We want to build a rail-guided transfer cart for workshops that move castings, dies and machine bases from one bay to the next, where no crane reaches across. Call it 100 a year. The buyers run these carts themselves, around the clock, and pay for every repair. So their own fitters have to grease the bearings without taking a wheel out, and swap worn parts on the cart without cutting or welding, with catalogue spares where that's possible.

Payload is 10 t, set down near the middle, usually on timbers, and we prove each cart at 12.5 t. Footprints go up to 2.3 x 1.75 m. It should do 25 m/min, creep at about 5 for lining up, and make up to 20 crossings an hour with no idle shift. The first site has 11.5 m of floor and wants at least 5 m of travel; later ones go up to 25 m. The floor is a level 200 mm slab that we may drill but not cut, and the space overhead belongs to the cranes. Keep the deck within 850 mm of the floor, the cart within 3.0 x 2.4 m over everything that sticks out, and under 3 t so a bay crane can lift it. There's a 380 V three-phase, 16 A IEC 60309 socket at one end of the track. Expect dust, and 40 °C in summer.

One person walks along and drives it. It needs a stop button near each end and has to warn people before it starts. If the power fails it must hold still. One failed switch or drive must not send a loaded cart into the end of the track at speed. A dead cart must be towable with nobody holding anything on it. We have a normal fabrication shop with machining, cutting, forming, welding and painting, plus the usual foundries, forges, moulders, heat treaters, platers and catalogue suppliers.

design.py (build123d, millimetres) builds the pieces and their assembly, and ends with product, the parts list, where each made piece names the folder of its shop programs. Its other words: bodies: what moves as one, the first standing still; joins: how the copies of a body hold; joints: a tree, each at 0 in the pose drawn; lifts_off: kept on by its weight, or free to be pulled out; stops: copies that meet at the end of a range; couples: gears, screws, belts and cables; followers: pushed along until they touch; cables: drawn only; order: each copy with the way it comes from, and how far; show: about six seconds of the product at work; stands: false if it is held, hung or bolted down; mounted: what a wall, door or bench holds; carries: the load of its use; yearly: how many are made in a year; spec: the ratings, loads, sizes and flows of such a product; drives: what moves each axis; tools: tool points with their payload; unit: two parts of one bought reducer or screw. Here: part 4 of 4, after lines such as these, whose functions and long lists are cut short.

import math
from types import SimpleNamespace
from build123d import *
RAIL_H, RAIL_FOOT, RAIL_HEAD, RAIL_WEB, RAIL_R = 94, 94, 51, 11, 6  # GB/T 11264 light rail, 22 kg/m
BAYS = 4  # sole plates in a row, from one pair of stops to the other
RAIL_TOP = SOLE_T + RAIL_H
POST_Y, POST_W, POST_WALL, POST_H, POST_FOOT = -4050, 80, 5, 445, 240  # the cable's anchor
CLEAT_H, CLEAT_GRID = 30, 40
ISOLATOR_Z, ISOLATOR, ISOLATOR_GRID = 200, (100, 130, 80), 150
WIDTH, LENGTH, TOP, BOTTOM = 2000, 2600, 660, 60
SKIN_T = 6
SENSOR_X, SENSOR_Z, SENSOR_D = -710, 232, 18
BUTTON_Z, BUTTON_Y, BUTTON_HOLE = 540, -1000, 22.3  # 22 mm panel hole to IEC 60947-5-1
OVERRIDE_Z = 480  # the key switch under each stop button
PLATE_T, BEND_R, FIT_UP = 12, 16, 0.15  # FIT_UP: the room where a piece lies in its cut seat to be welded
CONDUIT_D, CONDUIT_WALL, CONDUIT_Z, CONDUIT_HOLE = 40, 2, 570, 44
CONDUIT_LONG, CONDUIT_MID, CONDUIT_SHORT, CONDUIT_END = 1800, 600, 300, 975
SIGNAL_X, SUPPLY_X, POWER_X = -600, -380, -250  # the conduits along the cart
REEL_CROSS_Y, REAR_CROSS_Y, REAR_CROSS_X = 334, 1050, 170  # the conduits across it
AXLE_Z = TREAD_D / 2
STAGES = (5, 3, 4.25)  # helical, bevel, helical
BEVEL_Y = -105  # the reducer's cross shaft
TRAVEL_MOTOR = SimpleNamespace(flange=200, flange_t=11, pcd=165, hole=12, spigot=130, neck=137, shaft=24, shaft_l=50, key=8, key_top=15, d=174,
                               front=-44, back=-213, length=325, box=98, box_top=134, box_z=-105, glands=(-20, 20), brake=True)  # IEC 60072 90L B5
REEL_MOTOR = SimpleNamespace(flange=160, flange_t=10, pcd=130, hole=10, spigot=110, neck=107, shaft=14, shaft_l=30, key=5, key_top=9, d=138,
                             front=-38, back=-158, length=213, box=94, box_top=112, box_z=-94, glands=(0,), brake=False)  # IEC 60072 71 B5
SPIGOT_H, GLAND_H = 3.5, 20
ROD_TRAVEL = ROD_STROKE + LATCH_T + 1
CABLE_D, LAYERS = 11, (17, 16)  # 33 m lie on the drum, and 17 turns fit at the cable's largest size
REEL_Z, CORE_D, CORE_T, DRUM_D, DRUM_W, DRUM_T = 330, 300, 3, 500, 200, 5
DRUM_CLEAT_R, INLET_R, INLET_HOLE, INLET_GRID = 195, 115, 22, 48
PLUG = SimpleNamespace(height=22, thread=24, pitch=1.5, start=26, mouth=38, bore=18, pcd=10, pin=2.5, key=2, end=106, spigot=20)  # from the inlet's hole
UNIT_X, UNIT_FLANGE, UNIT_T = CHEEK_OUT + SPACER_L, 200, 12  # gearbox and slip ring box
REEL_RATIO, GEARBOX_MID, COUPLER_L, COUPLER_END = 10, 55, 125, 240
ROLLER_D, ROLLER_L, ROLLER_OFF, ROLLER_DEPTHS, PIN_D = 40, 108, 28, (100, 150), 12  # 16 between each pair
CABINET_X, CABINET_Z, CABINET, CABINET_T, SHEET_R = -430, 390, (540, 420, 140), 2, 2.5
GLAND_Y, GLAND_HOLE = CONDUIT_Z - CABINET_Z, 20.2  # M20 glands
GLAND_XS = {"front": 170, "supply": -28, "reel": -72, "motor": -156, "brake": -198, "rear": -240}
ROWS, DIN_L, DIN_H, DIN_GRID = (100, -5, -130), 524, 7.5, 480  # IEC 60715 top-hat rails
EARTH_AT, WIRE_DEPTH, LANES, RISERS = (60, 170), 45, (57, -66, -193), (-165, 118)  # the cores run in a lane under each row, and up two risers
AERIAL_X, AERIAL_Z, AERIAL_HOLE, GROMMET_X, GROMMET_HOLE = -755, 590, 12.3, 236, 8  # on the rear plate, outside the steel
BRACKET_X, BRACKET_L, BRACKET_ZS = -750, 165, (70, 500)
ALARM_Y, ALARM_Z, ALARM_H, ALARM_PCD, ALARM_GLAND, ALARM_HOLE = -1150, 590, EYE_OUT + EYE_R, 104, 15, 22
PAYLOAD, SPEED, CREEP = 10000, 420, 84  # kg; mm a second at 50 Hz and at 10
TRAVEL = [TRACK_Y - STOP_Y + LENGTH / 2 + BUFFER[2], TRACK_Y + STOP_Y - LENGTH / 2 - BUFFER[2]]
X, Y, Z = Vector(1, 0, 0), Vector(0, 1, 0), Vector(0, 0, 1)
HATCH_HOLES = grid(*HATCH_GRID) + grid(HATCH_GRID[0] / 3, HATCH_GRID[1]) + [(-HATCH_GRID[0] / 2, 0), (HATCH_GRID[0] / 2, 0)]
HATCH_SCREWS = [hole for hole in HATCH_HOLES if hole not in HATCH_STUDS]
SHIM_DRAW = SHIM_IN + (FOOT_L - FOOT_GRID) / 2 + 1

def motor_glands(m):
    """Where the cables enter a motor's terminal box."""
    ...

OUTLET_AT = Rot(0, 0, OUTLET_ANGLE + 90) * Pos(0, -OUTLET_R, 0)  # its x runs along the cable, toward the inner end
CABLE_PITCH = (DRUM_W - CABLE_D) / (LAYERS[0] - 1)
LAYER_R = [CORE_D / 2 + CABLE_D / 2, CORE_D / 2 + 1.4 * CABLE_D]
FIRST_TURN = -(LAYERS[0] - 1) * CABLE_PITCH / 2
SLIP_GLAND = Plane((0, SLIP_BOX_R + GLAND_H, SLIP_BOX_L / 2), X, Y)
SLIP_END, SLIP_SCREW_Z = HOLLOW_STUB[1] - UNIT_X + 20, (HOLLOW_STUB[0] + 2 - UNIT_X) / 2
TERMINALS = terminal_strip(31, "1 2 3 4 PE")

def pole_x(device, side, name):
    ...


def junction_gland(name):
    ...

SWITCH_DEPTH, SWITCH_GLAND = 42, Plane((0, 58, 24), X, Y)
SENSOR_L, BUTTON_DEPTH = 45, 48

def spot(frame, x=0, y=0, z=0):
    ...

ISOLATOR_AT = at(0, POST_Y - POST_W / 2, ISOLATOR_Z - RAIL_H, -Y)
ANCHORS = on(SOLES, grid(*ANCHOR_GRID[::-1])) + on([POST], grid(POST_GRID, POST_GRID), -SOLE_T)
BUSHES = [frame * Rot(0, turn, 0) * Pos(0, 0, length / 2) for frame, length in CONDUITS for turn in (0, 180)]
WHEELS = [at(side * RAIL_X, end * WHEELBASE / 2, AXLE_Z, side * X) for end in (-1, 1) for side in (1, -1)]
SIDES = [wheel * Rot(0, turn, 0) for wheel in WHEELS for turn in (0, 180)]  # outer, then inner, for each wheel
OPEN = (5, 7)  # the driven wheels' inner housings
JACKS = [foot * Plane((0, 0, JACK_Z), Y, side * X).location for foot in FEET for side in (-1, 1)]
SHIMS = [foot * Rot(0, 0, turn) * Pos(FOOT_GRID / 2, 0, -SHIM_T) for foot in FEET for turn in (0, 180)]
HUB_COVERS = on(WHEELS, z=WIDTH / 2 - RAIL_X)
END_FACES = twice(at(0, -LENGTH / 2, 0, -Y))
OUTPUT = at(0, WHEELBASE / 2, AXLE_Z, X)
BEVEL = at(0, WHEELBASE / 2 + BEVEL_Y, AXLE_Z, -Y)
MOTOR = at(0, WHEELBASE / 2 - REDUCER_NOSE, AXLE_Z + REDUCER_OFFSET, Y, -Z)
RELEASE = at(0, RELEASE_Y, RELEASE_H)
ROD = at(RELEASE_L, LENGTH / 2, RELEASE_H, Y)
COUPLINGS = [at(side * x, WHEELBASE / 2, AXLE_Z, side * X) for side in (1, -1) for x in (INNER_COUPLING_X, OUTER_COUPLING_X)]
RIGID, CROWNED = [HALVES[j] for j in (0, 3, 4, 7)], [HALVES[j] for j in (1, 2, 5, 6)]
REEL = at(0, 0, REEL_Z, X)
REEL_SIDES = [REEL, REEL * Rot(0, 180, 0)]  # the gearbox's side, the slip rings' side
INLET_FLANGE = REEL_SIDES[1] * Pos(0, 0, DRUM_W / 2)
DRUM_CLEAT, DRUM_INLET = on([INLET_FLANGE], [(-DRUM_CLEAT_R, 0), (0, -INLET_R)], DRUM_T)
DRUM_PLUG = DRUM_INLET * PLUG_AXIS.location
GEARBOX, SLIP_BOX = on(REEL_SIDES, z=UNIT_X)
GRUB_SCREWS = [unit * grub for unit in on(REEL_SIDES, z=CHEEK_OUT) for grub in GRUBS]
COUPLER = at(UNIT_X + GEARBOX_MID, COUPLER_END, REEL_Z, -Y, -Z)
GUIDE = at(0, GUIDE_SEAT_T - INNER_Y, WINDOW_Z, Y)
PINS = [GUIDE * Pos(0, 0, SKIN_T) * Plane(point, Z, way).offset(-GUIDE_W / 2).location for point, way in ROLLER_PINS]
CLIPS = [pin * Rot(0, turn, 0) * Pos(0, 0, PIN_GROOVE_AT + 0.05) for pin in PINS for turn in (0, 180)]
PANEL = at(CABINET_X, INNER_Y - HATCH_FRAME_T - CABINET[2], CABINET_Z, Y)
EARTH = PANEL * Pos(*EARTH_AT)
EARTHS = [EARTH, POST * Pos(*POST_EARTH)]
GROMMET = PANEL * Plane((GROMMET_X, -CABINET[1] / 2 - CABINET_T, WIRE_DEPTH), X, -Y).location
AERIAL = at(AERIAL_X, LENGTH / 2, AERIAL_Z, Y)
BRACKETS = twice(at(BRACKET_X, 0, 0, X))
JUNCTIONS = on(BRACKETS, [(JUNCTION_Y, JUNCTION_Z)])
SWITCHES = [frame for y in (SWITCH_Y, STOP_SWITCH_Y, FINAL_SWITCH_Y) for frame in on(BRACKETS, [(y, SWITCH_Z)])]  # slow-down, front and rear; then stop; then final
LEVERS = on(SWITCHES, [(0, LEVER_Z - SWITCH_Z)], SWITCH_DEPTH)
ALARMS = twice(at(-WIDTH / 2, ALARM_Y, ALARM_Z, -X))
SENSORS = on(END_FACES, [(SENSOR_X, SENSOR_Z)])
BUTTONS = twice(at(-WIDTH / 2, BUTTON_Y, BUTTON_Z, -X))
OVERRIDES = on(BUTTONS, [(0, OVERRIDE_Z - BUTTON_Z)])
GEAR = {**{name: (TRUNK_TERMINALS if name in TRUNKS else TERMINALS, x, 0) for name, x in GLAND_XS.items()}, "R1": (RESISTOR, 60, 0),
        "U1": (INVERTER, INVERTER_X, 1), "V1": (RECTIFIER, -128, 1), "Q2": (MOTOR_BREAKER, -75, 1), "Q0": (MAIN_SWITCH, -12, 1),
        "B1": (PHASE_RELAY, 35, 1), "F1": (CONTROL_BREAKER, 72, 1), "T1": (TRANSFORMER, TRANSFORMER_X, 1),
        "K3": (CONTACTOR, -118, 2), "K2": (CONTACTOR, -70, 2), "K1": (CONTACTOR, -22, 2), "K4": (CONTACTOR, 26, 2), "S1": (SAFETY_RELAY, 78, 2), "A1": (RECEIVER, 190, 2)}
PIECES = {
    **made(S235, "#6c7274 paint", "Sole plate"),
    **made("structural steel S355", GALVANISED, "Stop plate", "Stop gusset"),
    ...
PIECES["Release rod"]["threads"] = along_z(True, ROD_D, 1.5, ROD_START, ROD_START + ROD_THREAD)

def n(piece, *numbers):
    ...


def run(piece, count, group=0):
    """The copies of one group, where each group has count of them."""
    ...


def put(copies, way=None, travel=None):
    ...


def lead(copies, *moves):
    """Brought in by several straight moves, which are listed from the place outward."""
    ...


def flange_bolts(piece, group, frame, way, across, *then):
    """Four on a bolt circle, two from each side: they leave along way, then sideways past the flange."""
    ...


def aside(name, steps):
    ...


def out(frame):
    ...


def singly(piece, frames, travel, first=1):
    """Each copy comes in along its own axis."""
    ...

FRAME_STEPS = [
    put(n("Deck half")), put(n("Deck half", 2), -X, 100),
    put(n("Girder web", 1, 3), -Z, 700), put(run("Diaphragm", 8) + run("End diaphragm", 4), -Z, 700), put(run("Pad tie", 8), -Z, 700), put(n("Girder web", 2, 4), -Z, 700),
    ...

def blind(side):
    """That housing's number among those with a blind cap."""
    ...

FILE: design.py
def wheel_unit(k):
    """Wheel k with its shaft and both bearings, ready to be lifted under the pads."""
    way, driven, steps = out(WHEELS[k]), k > 1, []
    for side in (2 * k, 2 * k + 1):
        steps.append(aside(f"housing {side + 1}", [put(n("Bearing housing", side + 1)),
            put(n("Wheel seal", side + 1), out(SIDES[side]), 100), put(n("Grease nipple", side + 1) if side in OPEN else n("Drain plug", blind(side)), -Z, 30)]))
    steps += [put(n("Driven shaft", k - 1) if driven else n("Idle shaft", k + 1)), put(n("Wheel key", k + 1), Z, 40),
              put(n("Wheel", k + 1), way, 200), put(n("Wheel spacer", k + 1), way, 100)]
    for side in (2 * k, 2 * k + 1):
        way, j = out(SIDES[side]), side + 1
        steps += [put([f"@housing {j}"], way, 200), put(n("Bearing inner ring", j) + n("Bearing outer ring", j), way, 200), put(n("Locknut", j), way, 200)]
        steps += [put(n("Locating ring", k + 1), way, 200)] * (side % 2)
        if side in OPEN:
            steps += [aside(f"cap {j}", [put(n("Open cap", k - 1)), put(n("Cap seal", k - 1), -way, 40), put(n("Relief valve", k - 1), way, 30)]), put([f"@cap {j}"], way, 200)]
        else:
            steps.append(put(n("Blind cap", blind(side)), way, 100))
        steps.append(put(run("Cap screw", 4, side), way, 50))
    return aside(f"wheel {k + 1}", steps + (rigid_half(2 * (k - 1)) if driven else []))


def wheel_fitting(k):
    """Wheel unit k hangs on its slack bolts while it is shimmed; it is then aligned by its jack screws, tightened and greased."""
    jacks = range(4 * k + 1, 4 * k + 5)
    return [wheel_unit(k), put([f"@wheel {k + 1}"], -Z, 400), put(run("Housing washer", 4, k), -Z, 300), put(run("Housing bolt", 4, k), -Z, 300),
            *[lead([f"Housing shim-{j}" for j in jacks if Plane(SHIMS[j - 1]).x_dir.dot(way) > 0], SHIM_DRAW * way, -300 * Z) for way in (Y, -Y)],
            *[aside(f"jack {j}", [put(n("Jack screw", j)), put(n("Jack nut", j), -out(JACKS[j - 1]), 25)]) for j in jacks],
            *[lead([f"@jack {j}" for j in jacks if out(JACKS[j - 1]).dot(way) > 0], 14 * way, -300 * Z) for way in (Y, -Y)],
            *[put(n("Grease nipple", side + 1), out(SIDES[side]), 30) for side in (2 * k, 2 * k + 1) if side not in OPEN]]


def rigid_half(j):
    return [put(n("Coupling key", j), Z, 30), put(n("Coupling flange", j), -out(RIGID[j - 1]), 100), put(n("Coupling screw", j), -Z, 80)]


def flexible_half(j):
    return [put(n("Coupling key", 4 + j), Z, 30), put(n("Coupling hub", j) + n("Coupling sleeve", j), -out(CROWNED[j - 1]), 100), put(n("Coupling screw", 4 + j), -Z, 80)]


REDUCER_SHAFTS = ["Reducer output-1", "Reducer cross shaft-1", "Reducer bevel shaft-1", "Reducer input-1"]
MOTOR_PARTS = ["Motor housing-1", "Motor stator-1", "Motor cowl-1", "Brake magnet-1", "Release lever-1", "Motor rotor-1", "Brake disc-1"]
GEAR_MOTOR = aside("gear motor", [put(n("Reducer case") + REDUCER_SHAFTS), *rigid_half(1), *rigid_half(3),
                                  put(MOTOR_PARTS, -Y, 100), *flange_bolts("Motor screw", 0, MOTOR, -26 * Y, 100 * X)])
LINE_SHAFT_GROUPS = [aside(f"line shaft {k + 1}", [put(n("Line shaft", k + 1)), *[put(n("Line stub", j + 1), -out(CROWNED[j]), 50) for j in (2 * k, 2 * k + 1)],
                                                   *flexible_half(2 * k + 1), *flexible_half(2 * k + 2)]) for k in range(2)]
RELEASE_STEPS = [aside("release rod", [put(n("Release rod")), put(n("Latch pin", 1), X, 30), put(n("Latch pin", 2), Z, 30)]),
                 put(["@release rod"], Y, 900), put(n("Latch pin", 3), X, 30), put(n("Release nut"), -Y, 30)]

REEL_GROUP = aside("reel", [
    # The drum is welded on a mandrel through both hubs, and painted, before it gets its trim.
    aside("drum", [put(n("Drum core")), put(n("Drum flange"), X, 50), put(n("Inlet flange"), -X, 50), *singly("Drum hub", REEL_SIDES, 80),
                   put(n("Edge trim"), -X, 30), put(n("Drum inlet"), -X, 40), put(run("Inlet screw", 2), -X, 30)]),
    *[aside(stub.lower(), [put(n(stub)), put(n("Drum key", k + 1), Z, 30)] + [put(n("Gland", 7), X, 30)] * k) for k, stub in enumerate(("Drive stub", "Hollow stub"))],
    aside("reel drive", [put(["Reel gearbox case-1", "Reel gearbox output-1", "Coupler guard-1", "Backstop-1", "Induction wheel-1", "Magnet disc-1"]),
                         put(["Reel motor housing-1", "Reel motor stator-1", "Reel motor rotor-1", "Reel motor cowl-1"], Y, 80),
                         *flange_bolts("Reel motor screw", 0, COUPLER, 21 * Y, 100 * Z)]),
    *[aside(f"cheek {k + 1}", [put(n("Reel cheek", k + 1)), put(n("Reel bearing", k + 1) + n("Reel bearing insert", k + 1), out(side), 60),
                               put(run("Reel bearing bolt", 4, k), out(side), 50)]) for k, side in enumerate(REEL_SIDES)],
    put(["@drum"]), put(["@drive stub"], X, 80), put(["@hollow stub"], -X, 80), put(run("Hub screw", 2), -Z, 40), {"put": n("Cable coil"), "in_place": "wound"},
    put(n("Drum plug"), out(DRUM_PLUG), 20), put(n("Cable cleat", 2), -X, 40), put(run("Drum cleat screw", 2), -X, 40),
    put(["@cheek 1"], X, 250), put(run("Tie rod", 2), Z, 300), put(run("Tie screw", 2), X, 50), put(["@cheek 2"], -X, 250), put(run("Tie screw", 2, 1), -X, 50),
    *singly("Grub screw", GRUB_SCREWS, 250), put(n("Gearbox key"), Z, 30), put(run("Reel spacer", 4), X, 100), put(["@reel drive"], X, 150), put(run("Spacer bolt", 4), X, 120),
    put(run("Reel spacer", 4, 1), -X, 100), put(["Slip ring box-1", "Slip ring rotor-1", *run("Slip ring", 4), *run("Carbon brush", 4)], -X, 150),
    put(run("Spacer bolt", 4, 1), -X, 120), put(n("Rotor screw"), -Z, 30),
])

GUIDE_GROUP = aside("guide", [
    put(n("Guide flange")), put(n("Guide tube"), Y, 50),
    *[step for k, pin in enumerate(PINS) for step in (put(n("Guide roller", k + 1), Y, 150), put(n("Roller pin", k + 1), -out(pin), 140))],
    *singly("Circlip", CLIPS, 20),
])

RAIL_GEAR = [*[(copy, 1) for copy in ["Braking resistor-1", *run("Terminal block", 4), *run("Trunk terminal block", 2)]],
             *[(copy, 2) for copy in ["Main switch-1", "Control breaker-1", "Transformer-1", "Brake rectifier-1", "Motor breaker-1", "Inverter-1", "Phase relay-1"]],
             *[(copy, 3) for copy in ["Safety relay-1", "Radio receiver-1", *run("Contactor", 4)]]]
CABINET_STEPS = [
    put(n("Earth screw"), -Y, 40), put(n("Earth lug"), Y, 200), put(n("Earth washer"), Y, 200), put(n("Earth nut"), Y, 200),
    put(run("Gland", 6), -Y, 40), put(run("Gland nut", 6), Y, 200), put(n("Grommet"), -Z, 40), put(n("Aerial"), Y, 40), put(n("Aerial nut"), -Y, 15),
    put(run("Top-hat rail", 3), Y, 200), put(run("Rail screw", 6), Y, 200), put(run("Rail nut", 6), -Y, 30), put([copy for copy, _ in RAIL_GEAR], Y, 200),
    put(run("Rail screw", 6, 1), Y, 200), put(run("Rail nut", 6, 1), -Y, 30),
]


def end_fittings(k):
    """Buffers, switches and alarm at the front (0) or the rear (1)."""
    way, side = out(END_FACES[k]), out(BRACKETS[k])
    buffers = [aside(f"buffer {j}", [put(n("Buffer plate", j)), put(n("Buffer", j), way, 50)]) for j in (2 * k + 1, 2 * k + 2)]
    return [*buffers, put([f"@{buffer['group']}" for buffer in buffers], way, 50), put(run("Buffer screw", 4, k), way, 60),
            put(n("Stop button", k + 1), out(BUTTONS[k]), 80), lead(n("Button nut", k + 1), -280 * out(BUTTONS[k]), -600 * Z),
            put(n("Override switch", k + 1), out(BUTTONS[k]), 80), lead(n("Button nut", k + 3), -280 * out(BUTTONS[k]), -600 * Z),
            put(n("Junction box", k + 1), side, 100), put(run("Box screw", 2, k), side, 80),
            *[step for j in (k, k + 2, k + 4) for step in (put(n("Limit switch", j + 1) + n("Limit lever", j + 1), side, 100), put(run("Switch screw", 2, j), side, 60))],
            put(n("Obstacle sensor", k + 1), way, 80), put(n("Sensor nut", k + 1), -way, 60), put(n("Alarm", k + 1), out(ALARMS[k]), 50), put(run("Box screw", 2, k + 2), out(ALARMS[k]), 100)]


CART_STEPS = [
    *FRAME_STEPS, *[lead(n("Conduit bush", k + 1), 50 * out(bush), -20 * Y, -600 * Z) for k, bush in enumerate(BUSHES)], *end_fittings(0), *end_fittings(1),
    GUIDE_GROUP, lead(["@guide"], 30 * Y, -600 * Z), put(run("Guide screw", 4), Y, 30),
    *CABINET_STEPS,
    *[step for k in range(4) for step in wheel_fitting(k)],
    GEAR_MOTOR, put(["@gear motor"], -Z, 400), put(run("Reducer bolt", 4), -Z, 350),
    *LINE_SHAFT_GROUPS, put(["@line shaft 1", "@line shaft 2"], -Z, 300),
    *[step for k, coupling in enumerate(COUPLINGS) for step in flange_bolts("Coupling bolt", k, coupling, -47 * out(coupling), 45 * Y, -300 * Z)
      + flange_bolts("Coupling nut", k, coupling, 19 * out(coupling), 45 * Y, -300 * Z)],
    *RELEASE_STEPS, REEL_GROUP, put(["@reel"], -Z, 700), lead(run("Cradle bolt", 4), 240 * X, -700 * Z), lead(run("Cradle bolt", 4, 1), -32 * X, -700 * Z), put(run("Cradle shim", 4), -Z, 150),
    *[step for k, cover in enumerate(HUB_COVERS) for step in (put(n("Hub cover", k + 1), out(cover), 40), put(run("Cover screw", 3, k), out(cover), 40))],
    aside("hatch", [put(n("Hatch")), put(n("Hatch handle"), Y, 30), put(run("Handle screw", 2), -Y, 30)]),
    put(run("Hatch stud", 2), -Y, 60), put(n("Hatch gasket"), Y, 60), put(run("Hatch spacer", len(HATCH_HOLES)), Y, 60), put(["@hatch"], Y, 60),
    put(run("Hatch nut", 2), Y, 40), put(run("Hatch screw", len(HATCH_SCREWS)), Y, 40), put(n("Remote"), Z, 300),
]

TRACK_STEPS = [
    put(run("Sole plate", 2 * BAYS)[::2] + n("Post foot")), put(run("Sole plate", 2 * BAYS)[1::2], Z, 50),
    put(run("Floor anchor", len(ANCHORS)), Z, 80), put(run("Anchor nut", len(ANCHORS)), Z, 80),
    put(run("Rail", 2), Z, 150), put(n("Stop plate", 1, 2), -Y, 200), put(n("Stop plate", 3, 4), Y, 200), put(run("Stop gusset", 4) + run("Ramp", 2), Z, 300),
    put(n("Post"), Z, 100), put(n("Post cap"), Z, 50), put(n("Cable cleat"), Z, 50), put(n("Earth lug", 2), Z, 50), put(n("Earth washer", 2), Z, 50), put(n("Post earth screw"), Z, 50),
    put(run("Cleat screw", 2), Z, 60), put(n("Isolator"), -Y, 100), put(run("Box screw", 2, 4), -Y, 100),
]


def copies_in(steps):
    return [copy for step in steps for copy in (copies_in(step["steps"]) if "group" in step else step["put"]) if not copy.startswith("@")]


# What moves


def turning_with_wheel(k):
    return [*n("Wheel", k), *n("Wheel key", k), *n("Wheel spacer", k), *run("Bearing inner ring", 2, k - 1), *run("Locknut", 2, k - 1)]


LEVER_NAMES = ("front lever", "rear lever", "front stop lever", "rear stop lever", "front final lever", "rear final lever")
MOVING = {
    "right idle wheel": (WHEELS[0], turning_with_wheel(1) + n("Idle shaft", 1)),
    "left idle wheel": (WHEELS[1], turning_with_wheel(2) + n("Idle shaft", 2)),
    "driven axle": (OUTPUT, turning_with_wheel(3) + turning_with_wheel(4) + run("Driven shaft", 2) + run("Line shaft", 2)
                    + n("Reducer output") + run("Coupling flange", 4) + run("Coupling hub", 4) + run("Coupling sleeve", 4)
                    + run("Line stub", 4) + run("Coupling key", 8) + run("Coupling screw", 8) + run("Coupling bolt", 16) + run("Coupling nut", 16)),
    "cross shaft": (OUTPUT * Pos(BEVEL_Y, 0, 0), n("Reducer cross shaft")),
    "bevel shaft": (BEVEL, n("Reducer bevel shaft")),
    "travel motor": (MOTOR, ["Motor rotor-1", "Brake disc-1", "Reducer input-1"]),
    "reel": (REEL, ["Drum core-1", "Cable coil-1", "Drive stub-1", "Hollow stub-1", "Gearbox key-1", "Reel gearbox output-1",
                    "Slip ring rotor-1", "Rotor screw-1", "Edge trim-1", "Gland-7", "Drum flange-1", "Inlet flange-1", *run("Drum hub", 2),
                    "Cable cleat-2", "Drum inlet-1", "Drum plug-1", *run("Drum cleat screw", 2), *run("Inlet screw", 2),
                    *run("Drum key", 2), *run("Hub screw", 2), *run("Reel bearing insert", 2), *run("Grub screw", 4), *run("Slip ring", 4)]),
    "reel motor": (COUPLER, ["Reel motor rotor-1", "Induction wheel-1", "Magnet disc-1"]),
    **{f"guide roller {k + 1}": (pin, n("Guide roller", k + 1)) for k, pin in enumerate(PINS)},
    **{name: (LEVERS[k], n("Limit lever", k + 1)) for k, name in enumerate(LEVER_NAMES)},
    "release lever": (RELEASE, n("Release lever")),
    "release rod": (ROD, n("Release rod") + run("Latch pin", 3) + n("Release nut")),
}
RANGES = {**{name: {"range": [0, 70], "holds_by": "load"} for name in LEVER_NAMES},
          "release lever": {"range": [0, 12], "holds_by": "load"},  # the brake's springs return it
          "release rod": {"type": "turn-slide", "range": {"slide": [0, ROD_TRAVEL], "turn": [0, 90]}, "after": {"release rod.slide": ROD_TRAVEL}, "holds_by": ["Latch pin-2", "Latch plate-1"]}}


def joined(how, *pairs):
    """Each copy on the left with each on the right."""
    return [[a, b, how] for left, right in pairs for a in left for b in right]


def pad_welds(pair, wheel):
    """That pair of ties, and of gussets, to the pads of that wheel."""
    return [(run("Pad tie", 2, pair), run("Housing pad", 2, wheel)), (run("Pad gusset", 2, pair), run("Housing pad", 2, wheel)[1:])]


def side_welds(k):
    """Fillet welds by MAG of the right (0) or the left (1) side."""
    inner, outer, deck, skin = n("Girder web", 2 * k + 1), n("Girder web", 2 * k + 2), n("Deck half", k + 1), n("Skirt", k + 1)
    ends = n("Front plate") + n("Rear plate")
    return [(inner + outer + skin + ends + run("Beam web", 4) + n("Reel hanger", k + 1) + n("Bearer", 2 - k), deck),
            (run("Diaphragm", 4, k) + run("End diaphragm", 2, k) + run("Pad tie", 4, k) + n("Girder flange", k + 1), inner + outer), (run("Pad gusset", 4, k), inner),
            *[pair for j in (0, 1) for pair in pad_welds(2 * k + j, k + 2 * (j ^ k))],
            (run("Outrigger", 4, k), outer), (run("Outrigger", 4, k)[1:3], n("Girder flange", k + 1)), (run("Lifting eye", 2, k), outer + deck),
            (run("Beam web", 4) + run("Beam flange", 4) + ends, inner), (ends + n("Girder flange", k + 1) + run("Lifting eye", 2, k), skin),
            (n("Buffer backing", 2 - k, 3 + k), inner + outer), (n("Housing pad", 2 * k + 1, 2 * k + 5), outer), (n("Housing pad", 2 * k + 2, 2 * k + 6), inner),
            (n("Switch bracket", k + 1), [ends[k]]), (n("Switch hanger", k + 1), n("Beam flange", 3 * k + 1)),
            (run("Sole plate", BAYS, k) + n("Stop plate", k + 1, k + 3) + n("Stop gusset", k + 1, k + 3), n("Rail", k + 1)),
            (n("Stop plate", k + 1), n("Sole plate", BAYS * k + 1)), (n("Stop plate", k + 3), n("Sole plate", BAYS * k + BAYS)),
            (n(("Drum flange", "Inlet flange")[k]), n("Drum core") + n("Drum hub", k + 1)), (run("Line stub", 2, k), n("Line shaft", k + 1))]


JOINS = [
    *joined("weld", *side_welds(0), *side_welds(1), (n("Deck half", 1), n("Deck half", 2)),
            *[(n("Beam web", k), n("Beam flange", k)) for k in (1, 2, 3, 4)], *[(n("Stop plate", k), n("Stop gusset", k)) for k in (1, 2, 3, 4)],
            (run("Bearer", 2), n("Beam web", 4) + n("Reducer base") + n("Rear plate") + n("Conduit", 3)), (run("Reel hanger", 2), n("Beam web", 2, 3) + n("Conduit", 2)),
            (n("Long conduit"), run("Beam web", 4)), (n("Conduit"), n("Beam web", 3, 4)), (n("Short conduit"), n("Beam web", 4)), (n("Holster") + n("Latch plate"), n("Rear plate")),
            (n("Ramp", 1), n("Sole plate", BAYS + 1)), (n("Ramp", 2), n("Sole plate", BAYS)), (n("Post"), n("Post foot") + n("Post cap")),
            (n("Guide tube"), n("Guide flange")), (n("Guide seat"), n("Front plate")),
            (n("Towing eye"), n("Front plate")), (n("Towing eye", 2), n("Rear plate")),
            (n("Cabinet") + n("Hatch frame"), n("Cabinet roof") + n("Cabinet floor")), (n("Cabinet") + n("Rear plate") + n("Deck half", 2), n("Hatch frame"))),
    *joined("press", *[(n("Wheel", k + 1) + run("Bearing inner ring", 2, k), [shaft]) for k, shaft in enumerate(run("Idle shaft", 2) + run("Driven shaft", 2))],
            *[(n("Wheel seal", k), n("Bearing housing", k)) for k in range(1, 9)], *[(n("Cap seal", k), n("Open cap", k)) for k in (1, 2)],
            *[(run("Conduit bush", 2, k), [pipe]) for k, pipe in enumerate(n("Long conduit") + n("Short conduit") + run("Conduit", 3))],
            (run("Latch pin", 3), n("Release rod")),
            # The couplings' flanges and hubs are a drive fit, H7/m6: their keys carry the torque and their set screws hold them
            *[(n("Coupling hub", k), n("Line stub", k)) for k in (1, 2, 3, 4)],
            (n("Coupling flange", 1, 3), n("Reducer output")), *[(n("Coupling flange", 2 * k), n("Driven shaft", k)) for k in (1, 2)]),
    *joined("glue", (n("Hatch gasket"), n("Rear plate"))),
    *joined("clamp", *[([copy], n("Top-hat rail", row)) for copy, row in RAIL_GEAR]),
    *joined("snap", *[(run("Circlip", 2, k), n("Roller pin", k + 1)) for k in range(4)]),
    *joined("overmould", *[(n("Buffer", k), n("Buffer plate", k)) for k in (1, 2, 3, 4)]),
    *joined("rests", (n("Remote"), n("Holster"))),
]


# Cables


def cart(x, y, z):
    return Vector(x, y, RAIL_TOP + z)


def way_through(body, corners, radius):
    """Points and directions along straight runs, with a bend of that radius at each corner."""
    legs = [(b - a).normalized() for a, b in zip(corners, corners[1:])]
    points = [(corners[0], legs[0])]
    for corner, before, after in zip(corners[1:], legs, legs[1:]):
        cut = radius * math.tan(math.radians(before.get_angle(after)) / 2)
        points += [(corner - before * cut, before), (corner + after * cut, after)]
    points.append((corners[-1], legs[-1]))
    return [[body, [round(v, 2) for v in p], [round(v, 4) for v in d]] for p, d in points]


def cable(d, *corners, body="cart", finish="black rubber"):
    return {"d": d, "finish": finish, "through": way_through(body, corners, 3.4 * d)}


def terminal(end):
    """A terminal such as "K1:A1": where it lies on the panel, and the lane that it opens on."""
    name, pole = end.split(":")
    device, x, row = GEAR[name]
    side = 1 if pole in device.terminals[1] else -1
    return x + pole_x(device, side, pole), ROWS[row] - device.drop + side * (device.h / 2 - 8), row - (side > 0) + (side < 0 < device.drop)


def on_panel(x, y, *_):
    return spot(PANEL, x, y, WIRE_DEPTH)


def core(start, end, d, colour, place):
    """One core from terminal to terminal, at its place in the lanes, and up the nearer riser where it changes lane."""
    (x0, y0, first), (x1, y1, last) = terminal(start), terminal(end)
    shift = 2.5 * (place % 7 - 3)
    riser = min(RISERS, key=lambda x: abs(x - x0) + abs(x - x1)) + shift
    xs, ys = ([x0, x1], [y0, LANES[first] + shift, y1]) if first == last else ([x0, riser, x1], [y0, LANES[first] + shift, LANES[last] + shift, y1])
    corners = [(x0, y0)]
    for a, b, before, y, after in zip(xs, xs[1:], ys, ys[1:], ys[2:]):
        slant = math.copysign(7, after - before) * (abs(b - a) < 7 * d)  # a short step aside is taken at a slant
        corners += [(a, y - slant), (b, y + slant)] * (abs(b - a) > 0.1)
    return cable(d, *[on_panel(x, y) for x, y in corners + [(x1, y1)]], finish=f"{colour} plastic")


def from_gland(name):
    """From a terminal block out through the gland above it, to where the cable runs free."""
    x = GLAND_XS[name]
    return [on_panel(x, ROWS[0] + TERMINALS.h / 2), on_panel(x, GLAND_Y), spot(PANEL, x, GLAND_Y, -45)]


def in_conduit(x, shift, y):
    return [cart(x + shift, CONDUIT_END + 15, CONDUIT_Z), cart(x + shift, y, CONDUIT_Z)]


def into(frame, gland, lead):
    """The last straight into a gland."""
    return [spot(frame * gland.location, z=lead), spot(frame * gland.location, z=-GLAND_H + 2)]


def above(frame, gland, z=CONDUIT_Z):
    mouth = spot(frame * gland.location)
    return [cart(mouth.X, mouth.Y, z), spot(frame * gland.location, z=2 - GLAND_H)]


def end_cables(k):
    """From the front (0) or the rear (1) junction box to that end's sensor and its three limit switches."""
    box, sensor = JUNCTIONS[k], spot(SENSORS[k], z=-SENSOR_L)
    slow, stop, final = (SWITCHES[j] * SWITCH_GLAND.location for j in (k, k + 2, k + 4))
    rise = spot(box * junction_gland("final").location).Z - spot(final).Z
    return [cable(5, sensor, *above(box, junction_gland("sensor"), SENSOR_Z)),
            cable(6, spot(slow, z=2 - GLAND_H), spot(slow, z=40), *into(box, junction_gland("slow"), 40)),
            cable(6, spot(stop, z=2 - GLAND_H), spot(stop, z=120), *into(box, junction_gland("stop"), 37)),
            cable(6, spot(final, z=2 - GLAND_H), spot(final, z=rise), *into(box, junction_gland("final"), 40))]


ANCHOR_Z = POST_H + PLATE_T + CLEAT_H / 2 - RAIL_H
DRUM_TOP = cart(FIRST_TURN + CABLE_PITCH / 2, 0, REEL_Z + LAYER_R[1])
FEED = spot(ISOLATOR_AT, 25, ISOLATOR[1] / 2 - GLAND_H + 2, ISOLATOR[2] / 2)
REELED = [FEED, cart(FEED.X, FEED.Y, ANCHOR_Z - 150), cart(0, FEED.Y, ANCHOR_Z - 80), cart(0, FEED.Y, ANCHOR_Z),
          cart(0, POST_Y + 40, ANCHOR_Z), spot(GUIDE, z=SKIN_T + ROLLER_DEPTHS[1]), DRUM_TOP]
# From the first turn through the flange's slot and the cleat to the plug; then the tail, from the inlet through the drum and the hollow stub
INNER_END = [spot(INLET_FLANGE * OUTLET_AT, -22, 2, -7), spot(INLET_FLANGE * OUTLET_AT, 33, 2, DRUM_T + CLEAT_H / 2), spot(DRUM_CLEAT, 0, 48, CLEAT_H / 2),
             spot(DRUM_CLEAT, 0, -25, CLEAT_H / 2), spot(DRUM_PLUG, z=DRUM_CLEAT_R), spot(DRUM_PLUG, z=PLUG.end - 12)]
TAIL = [spot(DRUM_INLET, z=-2), spot(REEL_SIDES[1], 0, -INLET_R), spot(REEL), cart(-UNIT_X - SLIP_END + 5, 0, REEL_Z)]
MOTOR_GLAND, BRAKE_GLAND = motor_glands(TRAVEL_MOTOR)
GREEN_YELLOW = "#9acd32"

# Supply rails
#   380 V three-phase, 6 A running, 9 A at most, from an outlet with a type B earth leakage breaker: inlet, isolator and fuses on the post,
#   reeling cable 4G1.5, plug on the drum, tail through the hollow shaft, slip rings, supply cable, main switch Q0 (C10). Phase relay B1 watches it there.
#     Travel motor, 3.7 A, 6.3 A at most: main contactors K1 and K2 in series, inverter U1 with its braking resistor R1, screened motor cable.
#     U1 guards the motor against overload and sets its direction, whatever the supply's phase order; there are no reversing contactors.
#     Reel motor, 1.1 A: contactor K4, motor breaker Q2, reel cable.
#   170 V DC, 0.2 A: brake contactor K3, fed behind K2, rectifier V1, brake cable, brake coil. U1's relay 13-14 opens the brake only while the motor has torque.
#   36 V AC, 2.7 A, its 0 V earthed: breaker F1 and transformer T1. It feeds safety relay S1, receiver A1, the four coils, and through U1's relay 23-24 both
#     alarms, from 1 s before the cart starts. S1 is fed through B1, Q2's auxiliary contact, R1's thermostat and, by cores 3 and 4 of the brake cable, the release
#     lever's switch: a wrong phase order, a lost phase, a tripped reel, a hot resistor or a brake opened by hand takes the supply off U1. A shorted chopper
#     puts 720 W into R1, which opens its thermostat at 150 C, after about 40 s.
#     Both stop buttons, both final limits and the receiver's stop relays lie in series on each of S1's two channels, which it checks against each other.
#     The key switch at each end bridges that end's final limit while it is held, to drive off it; the stop switch still bars the way on.
#     S1 drops K1 and K2 at once, so that the brake closes, and K4 2 s later, so that the cable stays taut while the cart runs out.
#     The remote's start key (A1 53-54) resets S1, through the NC contacts of all four contactors.
#   24 V DC, 0.1 A: from U1, through K4's NO contact, so that there is no travel without the reel, to each junction box, where it feeds the obstacle sensor.
#     CLEAR returns through that end's sensor and stop switch, FAST through its slow-down switch, at 6 mA each. The receiver's key relays come last,
#     in the cabinet, so no fault in a trunk can start the cart: DI1 is to the front, DI2 to the rear, DI3 and DI4 the keys' second steps, from creep to full speed.
#     The sensor watches one line only; the driver walks with the cart, and it moves only while a key is held.
#   Each trunk cable has the ten cores of its terminal block: 11-12 and 21-22 through stop button and final limit, +24, 0V, CLEAR, FAST, and X1-X2 to the alarm.
#   Earth: the fourth core and ring, to the supply's PE terminal; from there to a screw of its own in the cabinet, which is welded to the frame, to each motor,
#   U1 and T1. The post has its own screw, where the site's bond to the rails is made too. There is no encoder; each motor's fan is on its shaft.
# The cores in the cabinet: size, colour, and the terminals that each run joins in turn.
WIRING = [
    (2.8, "brown", "supply:1 Q0:1, Q0:2 K1:1 K4:1 B1:L1 F1:2, K1:2 K2:2, U1:L1 K2:1 K3:1, U1:U motor:1, K4:2 Q2:2, Q2:1 reel:1, K3:2 V1:~1, F1:1 T1:L1"),
    (2.8, "black", "supply:2 Q0:3, Q0:4 K1:3 K4:3 B1:L2 F1:4, K1:4 K2:4, U1:L2 K2:3 K3:3, U1:V motor:2, K4:4 Q2:4, Q2:3 reel:2, K3:4 V1:~2, F1:3 T1:L2"),
    (2.8, "grey", "supply:3 Q0:5, Q0:6 K1:5 K4:5 B1:L3, K1:6 K2:6, U1:L3 K2:5, U1:W motor:3, K4:6 Q2:6, Q2:5 reel:3"),
    (2.8, "black", "U1:B+ R1:1, U1:B- R1:2, V1:+ brake:1, V1:- brake:2"),
    (2.8, GREEN_YELLOW, "T1:0 supply:PE reel:PE motor:PE U1:PE"),
    # 36 V, and its return
    (2, "red", "A1:L T1:36 B1:11 U1:13 U1:23, B1:14 Q2:13, Q2:14 R1:T1, R1:T2 brake:3, brake:4 S1:A1 S1:13"),
    (2, "red", "S1:14 K1:A1, S1:24 K2:A1, S1:38 K4:A1, U1:14 K3:A1, U1:24 rear:X1 front:X1"),
    (2, "blue", "T1:0 A1:N front:X2 rear:X2, A1:N' S1:A2 K4:A2 K1:A2 K2:A2 K3:A2"),
    # The two stop channels, and the reset
    (2, "yellow", "S1:S11 front:11, front:12 rear:11, rear:12 A1:61, A1:62 S1:S12"),
    (2, "yellow", "S1:S21 front:21, front:22 rear:21, rear:22 A1:71, A1:72 S1:S22"),
    (2, "red", "S1:S33 A1:53, A1:54 K1:22, K1:21 K2:21, K2:22 K3:22, K3:21 K4:21, K4:22 S1:S34"),
    # 24 V, and the travel commands
    (2, "dark blue", "U1:+24 K4:13, K4:14 front:+24 rear:+24, U1:0V front:0V rear:0V"),
    (2, "white", "front:CLEAR A1:13, A1:14 U1:DI1, rear:CLEAR A1:23, A1:24 U1:DI2, front:FAST A1:33, A1:34 U1:DI3, rear:FAST A1:43, A1:44 U1:DI4"),
]
CORES = [(a, b, d, colour) for d, colour, runs in WIRING for ends in map(str.split, runs.split(",")) for a, b in zip(ends, ends[1:])]
LEAD_OUT = spot(GROMMET, z=30)
CABLES = [
    {"d": CABLE_D, "finish": "black rubber", "through": [["track" if point[1] < TRAVEL[0] else "cart", point, way]
        for _, point, way in way_through("cart", REELED, 3.4 * CABLE_D)]},
    cable(CABLE_D, *INNER_END, body="reel"), cable(CABLE_D, *TAIL, body="reel"),
    cable(CABLE_D, *from_gland("supply"), *in_conduit(SUPPLY_X, -7, 300), *above(SLIP_BOX, SLIP_GLAND)),
    cable(8, *from_gland("reel"), *in_conduit(SUPPLY_X, 7, REEL_CROSS_Y), *above(COUPLER, motor_glands(REEL_MOTOR)[0])),
    cable(CABLE_D, *from_gland("motor"), *in_conduit(POWER_X, -7, 640), *above(MOTOR, MOTOR_GLAND)),
    cable(8, *from_gland("brake"), *in_conduit(POWER_X, 7, 650), *above(MOTOR, BRAKE_GLAND)),
    cable(CABLE_D, *from_gland("front")[:2], cart(SIGNAL_X, -900, CONDUIT_Z), *above(JUNCTIONS[0], junction_gland("trunk"))),
    cable(CABLE_D, *from_gland("rear")[:2], cart(CABINET_X - GLAND_XS["rear"], REAR_CROSS_Y, CONDUIT_Z),
          cart(560, REAR_CROSS_Y, CONDUIT_Z), *above(JUNCTIONS[1], junction_gland("trunk"))),
    cable(6, spot(BUTTONS[0], z=-BUTTON_DEPTH), cart(BRACKET_X - 25, BUTTON_Y, BUTTON_Z), *above(JUNCTIONS[0], junction_gland("button"), BUTTON_Z)),
    cable(6, spot(BUTTONS[1], z=-BUTTON_DEPTH), cart(25 - BRACKET_X, -BUTTON_Y, BUTTON_Z), *above(JUNCTIONS[1], junction_gland("button"), BUTTON_Z)),
    cable(6, spot(OVERRIDES[0], z=-BUTTON_DEPTH), cart(BRACKET_X + 40, BUTTON_Y, OVERRIDE_Z), *into(JUNCTIONS[0], junction_gland("override"), 30)),
    cable(6, spot(OVERRIDES[1], z=-BUTTON_DEPTH), cart(-BRACKET_X - 40, -BUTTON_Y, OVERRIDE_Z), *into(JUNCTIONS[1], junction_gland("override"), 30)),
    cable(6, spot(ALARMS[0], z=-ALARM_GLAND), cart(BRACKET_X - 15, ALARM_Y, ALARM_Z), *above(JUNCTIONS[0], junction_gland("alarm"), ALARM_Z)),
    cable(6, spot(ALARMS[1], z=-ALARM_GLAND), cart(15 - BRACKET_X, -ALARM_Y, ALARM_Z), *above(JUNCTIONS[1], junction_gland("alarm"), ALARM_Z)),
    *end_cables(0), *end_cables(1),
    *[core(*wire, place) for place, wire in enumerate(CORES)],
    cable(2.8, on_panel(*terminal("supply:PE'")), on_panel(terminal("supply:PE'")[0], 145),
          spot(PANEL, 0, 145, 20), spot(PANEL, 12, EARTH_AT[1], 2.5), spot(EARTH, -22, 0, 2.5), finish=f"{GREEN_YELLOW} plastic"),
    cable(2.8, spot(EARTHS[1], -40, 0, ISOLATOR_Z - ISOLATOR[1] / 2), spot(EARTHS[1], -40, 0, 2.5), spot(EARTHS[1], -22, 0, 2.5), body="track", finish=f"{GREEN_YELLOW} plastic"),
    cable(5, on_panel(GROMMET_X, terminal("A1:ANT")[1]), LEAD_OUT, Vector(AERIAL_X, LEAD_OUT.Y, LEAD_OUT.Z), cart(AERIAL_X, LEAD_OUT.Y, AERIAL_Z), spot(AERIAL, z=-10)),
]

MOTOR_TORQUE, GEAR_RATIO = 10.1, math.prod(STAGES)  # N m
WHEEL_TORQUE = 0.94 * MOTOR_TORQUE * GEAR_RATIO
REEL_TORQUE = round(0.94 * 1.8 * REEL_RATIO)  # N m, which the coupler limits: 103 N in the cable, and 145 as the cart draws away, which its aramid core takes
REEL_TURN = math.degrees(1 / LAYER_R[1])  # degrees for each mm of cable


def drive_to(y, seconds):
    return {"move": {"travel": y, "reel": round(y * REEL_TURN)}, "seconds": round(seconds, 1)}


product = {
    "name": "Rail guided transfer cart, 10 t, with cable reel",
    "yearly": 100,
    "pieces": PIECES,
    "bodies": {"track": copies_in(TRACK_STEPS),
               "cart": [copy for copy in copies_in(CART_STEPS) if not any(copy in parts for _, parts in MOVING.values())],
               **{name: parts for name, (_, parts) in MOVING.items()}},
    "joins": JOINS,
    "joints": [{"name": "travel", "type": "slide", "on": "track", "moves": "cart", "at": [0, 0, RAIL_TOP], "axis": [0, 1, 0], "range": TRAVEL, "lifts_off": True},
               *[{"name": name, "type": "hinge", "on": "cart", "moves": name, "at": list(spot(frame)), "axis": [round(v, 6) for v in out(frame)], **RANGES.get(name, {})}
                 for name, (frame, _) in MOVING.items()]],
    "stops": [{"joint": "travel", "at": TRAVEL[0], "between": ["Buffer-2", "Stop plate-1"]}, {"joint": "travel", "at": TRAVEL[1], "between": ["Buffer-3", "Stop plate-3"]},
              {"joint": "release rod.slide", "at": 0, "between": ["Latch pin-1", "Rear plate-1"]}, {"joint": "release rod.slide", "at": ROD_TRAVEL, "between": ["Latch pin-3", "Rear plate-1"]}],
    "couples": [
        {"follows": "driven axle", "drive": "travel", "between": ["Wheel-3", "Rail-1"], "friction": True},
        {"follows": "right idle wheel", "drive": "travel", "between": ["Wheel-1", "Rail-1"], "friction": True},
        {"follows": "left idle wheel", "drive": "travel", "between": ["Wheel-2", "Rail-2"], "friction": True},
        {"follows": "cross shaft", "drive": "driven axle", "ratio": -STAGES[2], "between": ["Reducer cross shaft-1", "Reducer output-1"], "unit": True},
        {"follows": "bevel shaft", "drive": "cross shaft", "ratio": STAGES[1], "between": ["Reducer bevel shaft-1", "Reducer cross shaft-1"], "unit": True},
        {"follows": "travel motor", "drive": "bevel shaft", "ratio": STAGES[0], "between": ["Reducer input-1", "Reducer bevel shaft-1"], "unit": True},
        {"follows": "reel motor", "drive": "reel", "ratio": REEL_RATIO, "between": ["Magnet disc-1", "Reel gearbox output-1"], "unit": True},
    ],
    "followers": [*[{"joint": name, "between": n("Limit lever", k + 1) + n("Ramp", k % 2 + 1), "toward": -1} for k, name in enumerate(LEVER_NAMES)],
                  {"joint": "release lever", "between": ["Release lever-1", "Release nut-1"], "toward": -1}],
    "drives": [
        # The inverter ramps up in 2 s and down in 1.5 s. That asks 3.7 kN of the loaded cart's driven wheels, which grip with 9.3, and 0.7 kN of the empty
        # cart's, which grip with 2.0; the brake only holds the cart, or stops it in an emergency. From full speed it runs on 315, less than slow-down or stop
        # switch leaves it. If they or the inverter fail, the final limit drops both contactors 380 before the buffers, and the brake halts the loaded cart in 285.
        {"joint": "travel", "by": ["Motor housing-1", "Motor rotor-1"], "rated": round(WHEEL_TORQUE / AXLE_Z * 1000, -1),
         "peak": round(1.5 * WHEEL_TORQUE / AXLE_Z * 1000, -1), "speed": SPEED, "brake": True},
        # The reel's motor always turns the winding way. Its coupler slips at the set torque, which keeps the cable taut at any speed of the cart.
        {"joint": "reel", "by": ["Reel motor housing-1", "Reel motor rotor-1"], "rated": REEL_TORQUE, "peak": REEL_TORQUE, "speed": round(SPEED * REEL_TURN)},
    ],
    "tools": [{"on": "Deck half-1", "at": [0, 0, RAIL_TOP + TOP], "payload_kg": PAYLOAD}],
    "carries": [{"on": run("Deck half", 2), "newtons": round(9.81 * PAYLOAD)}],
    "cables": CABLES,
    "order": [*TRACK_STEPS, aside("cart", CART_STEPS), put(["@cart"], Z, 800)],
    "show": [drive_to(-1600, 2), drive_to(-1770, 170 / (2 * CREEP)), {"light": True, "seconds": 0.5}, drive_to(1600, 4)],
    "stands": False,
    "mounted": [*run("Sole plate", 2 * BAYS), "Post foot-1", *run("Floor anchor", len(ANCHORS))],
    "spec": {"grams": 3800000, "volts": 380, "watts": 1970},
}
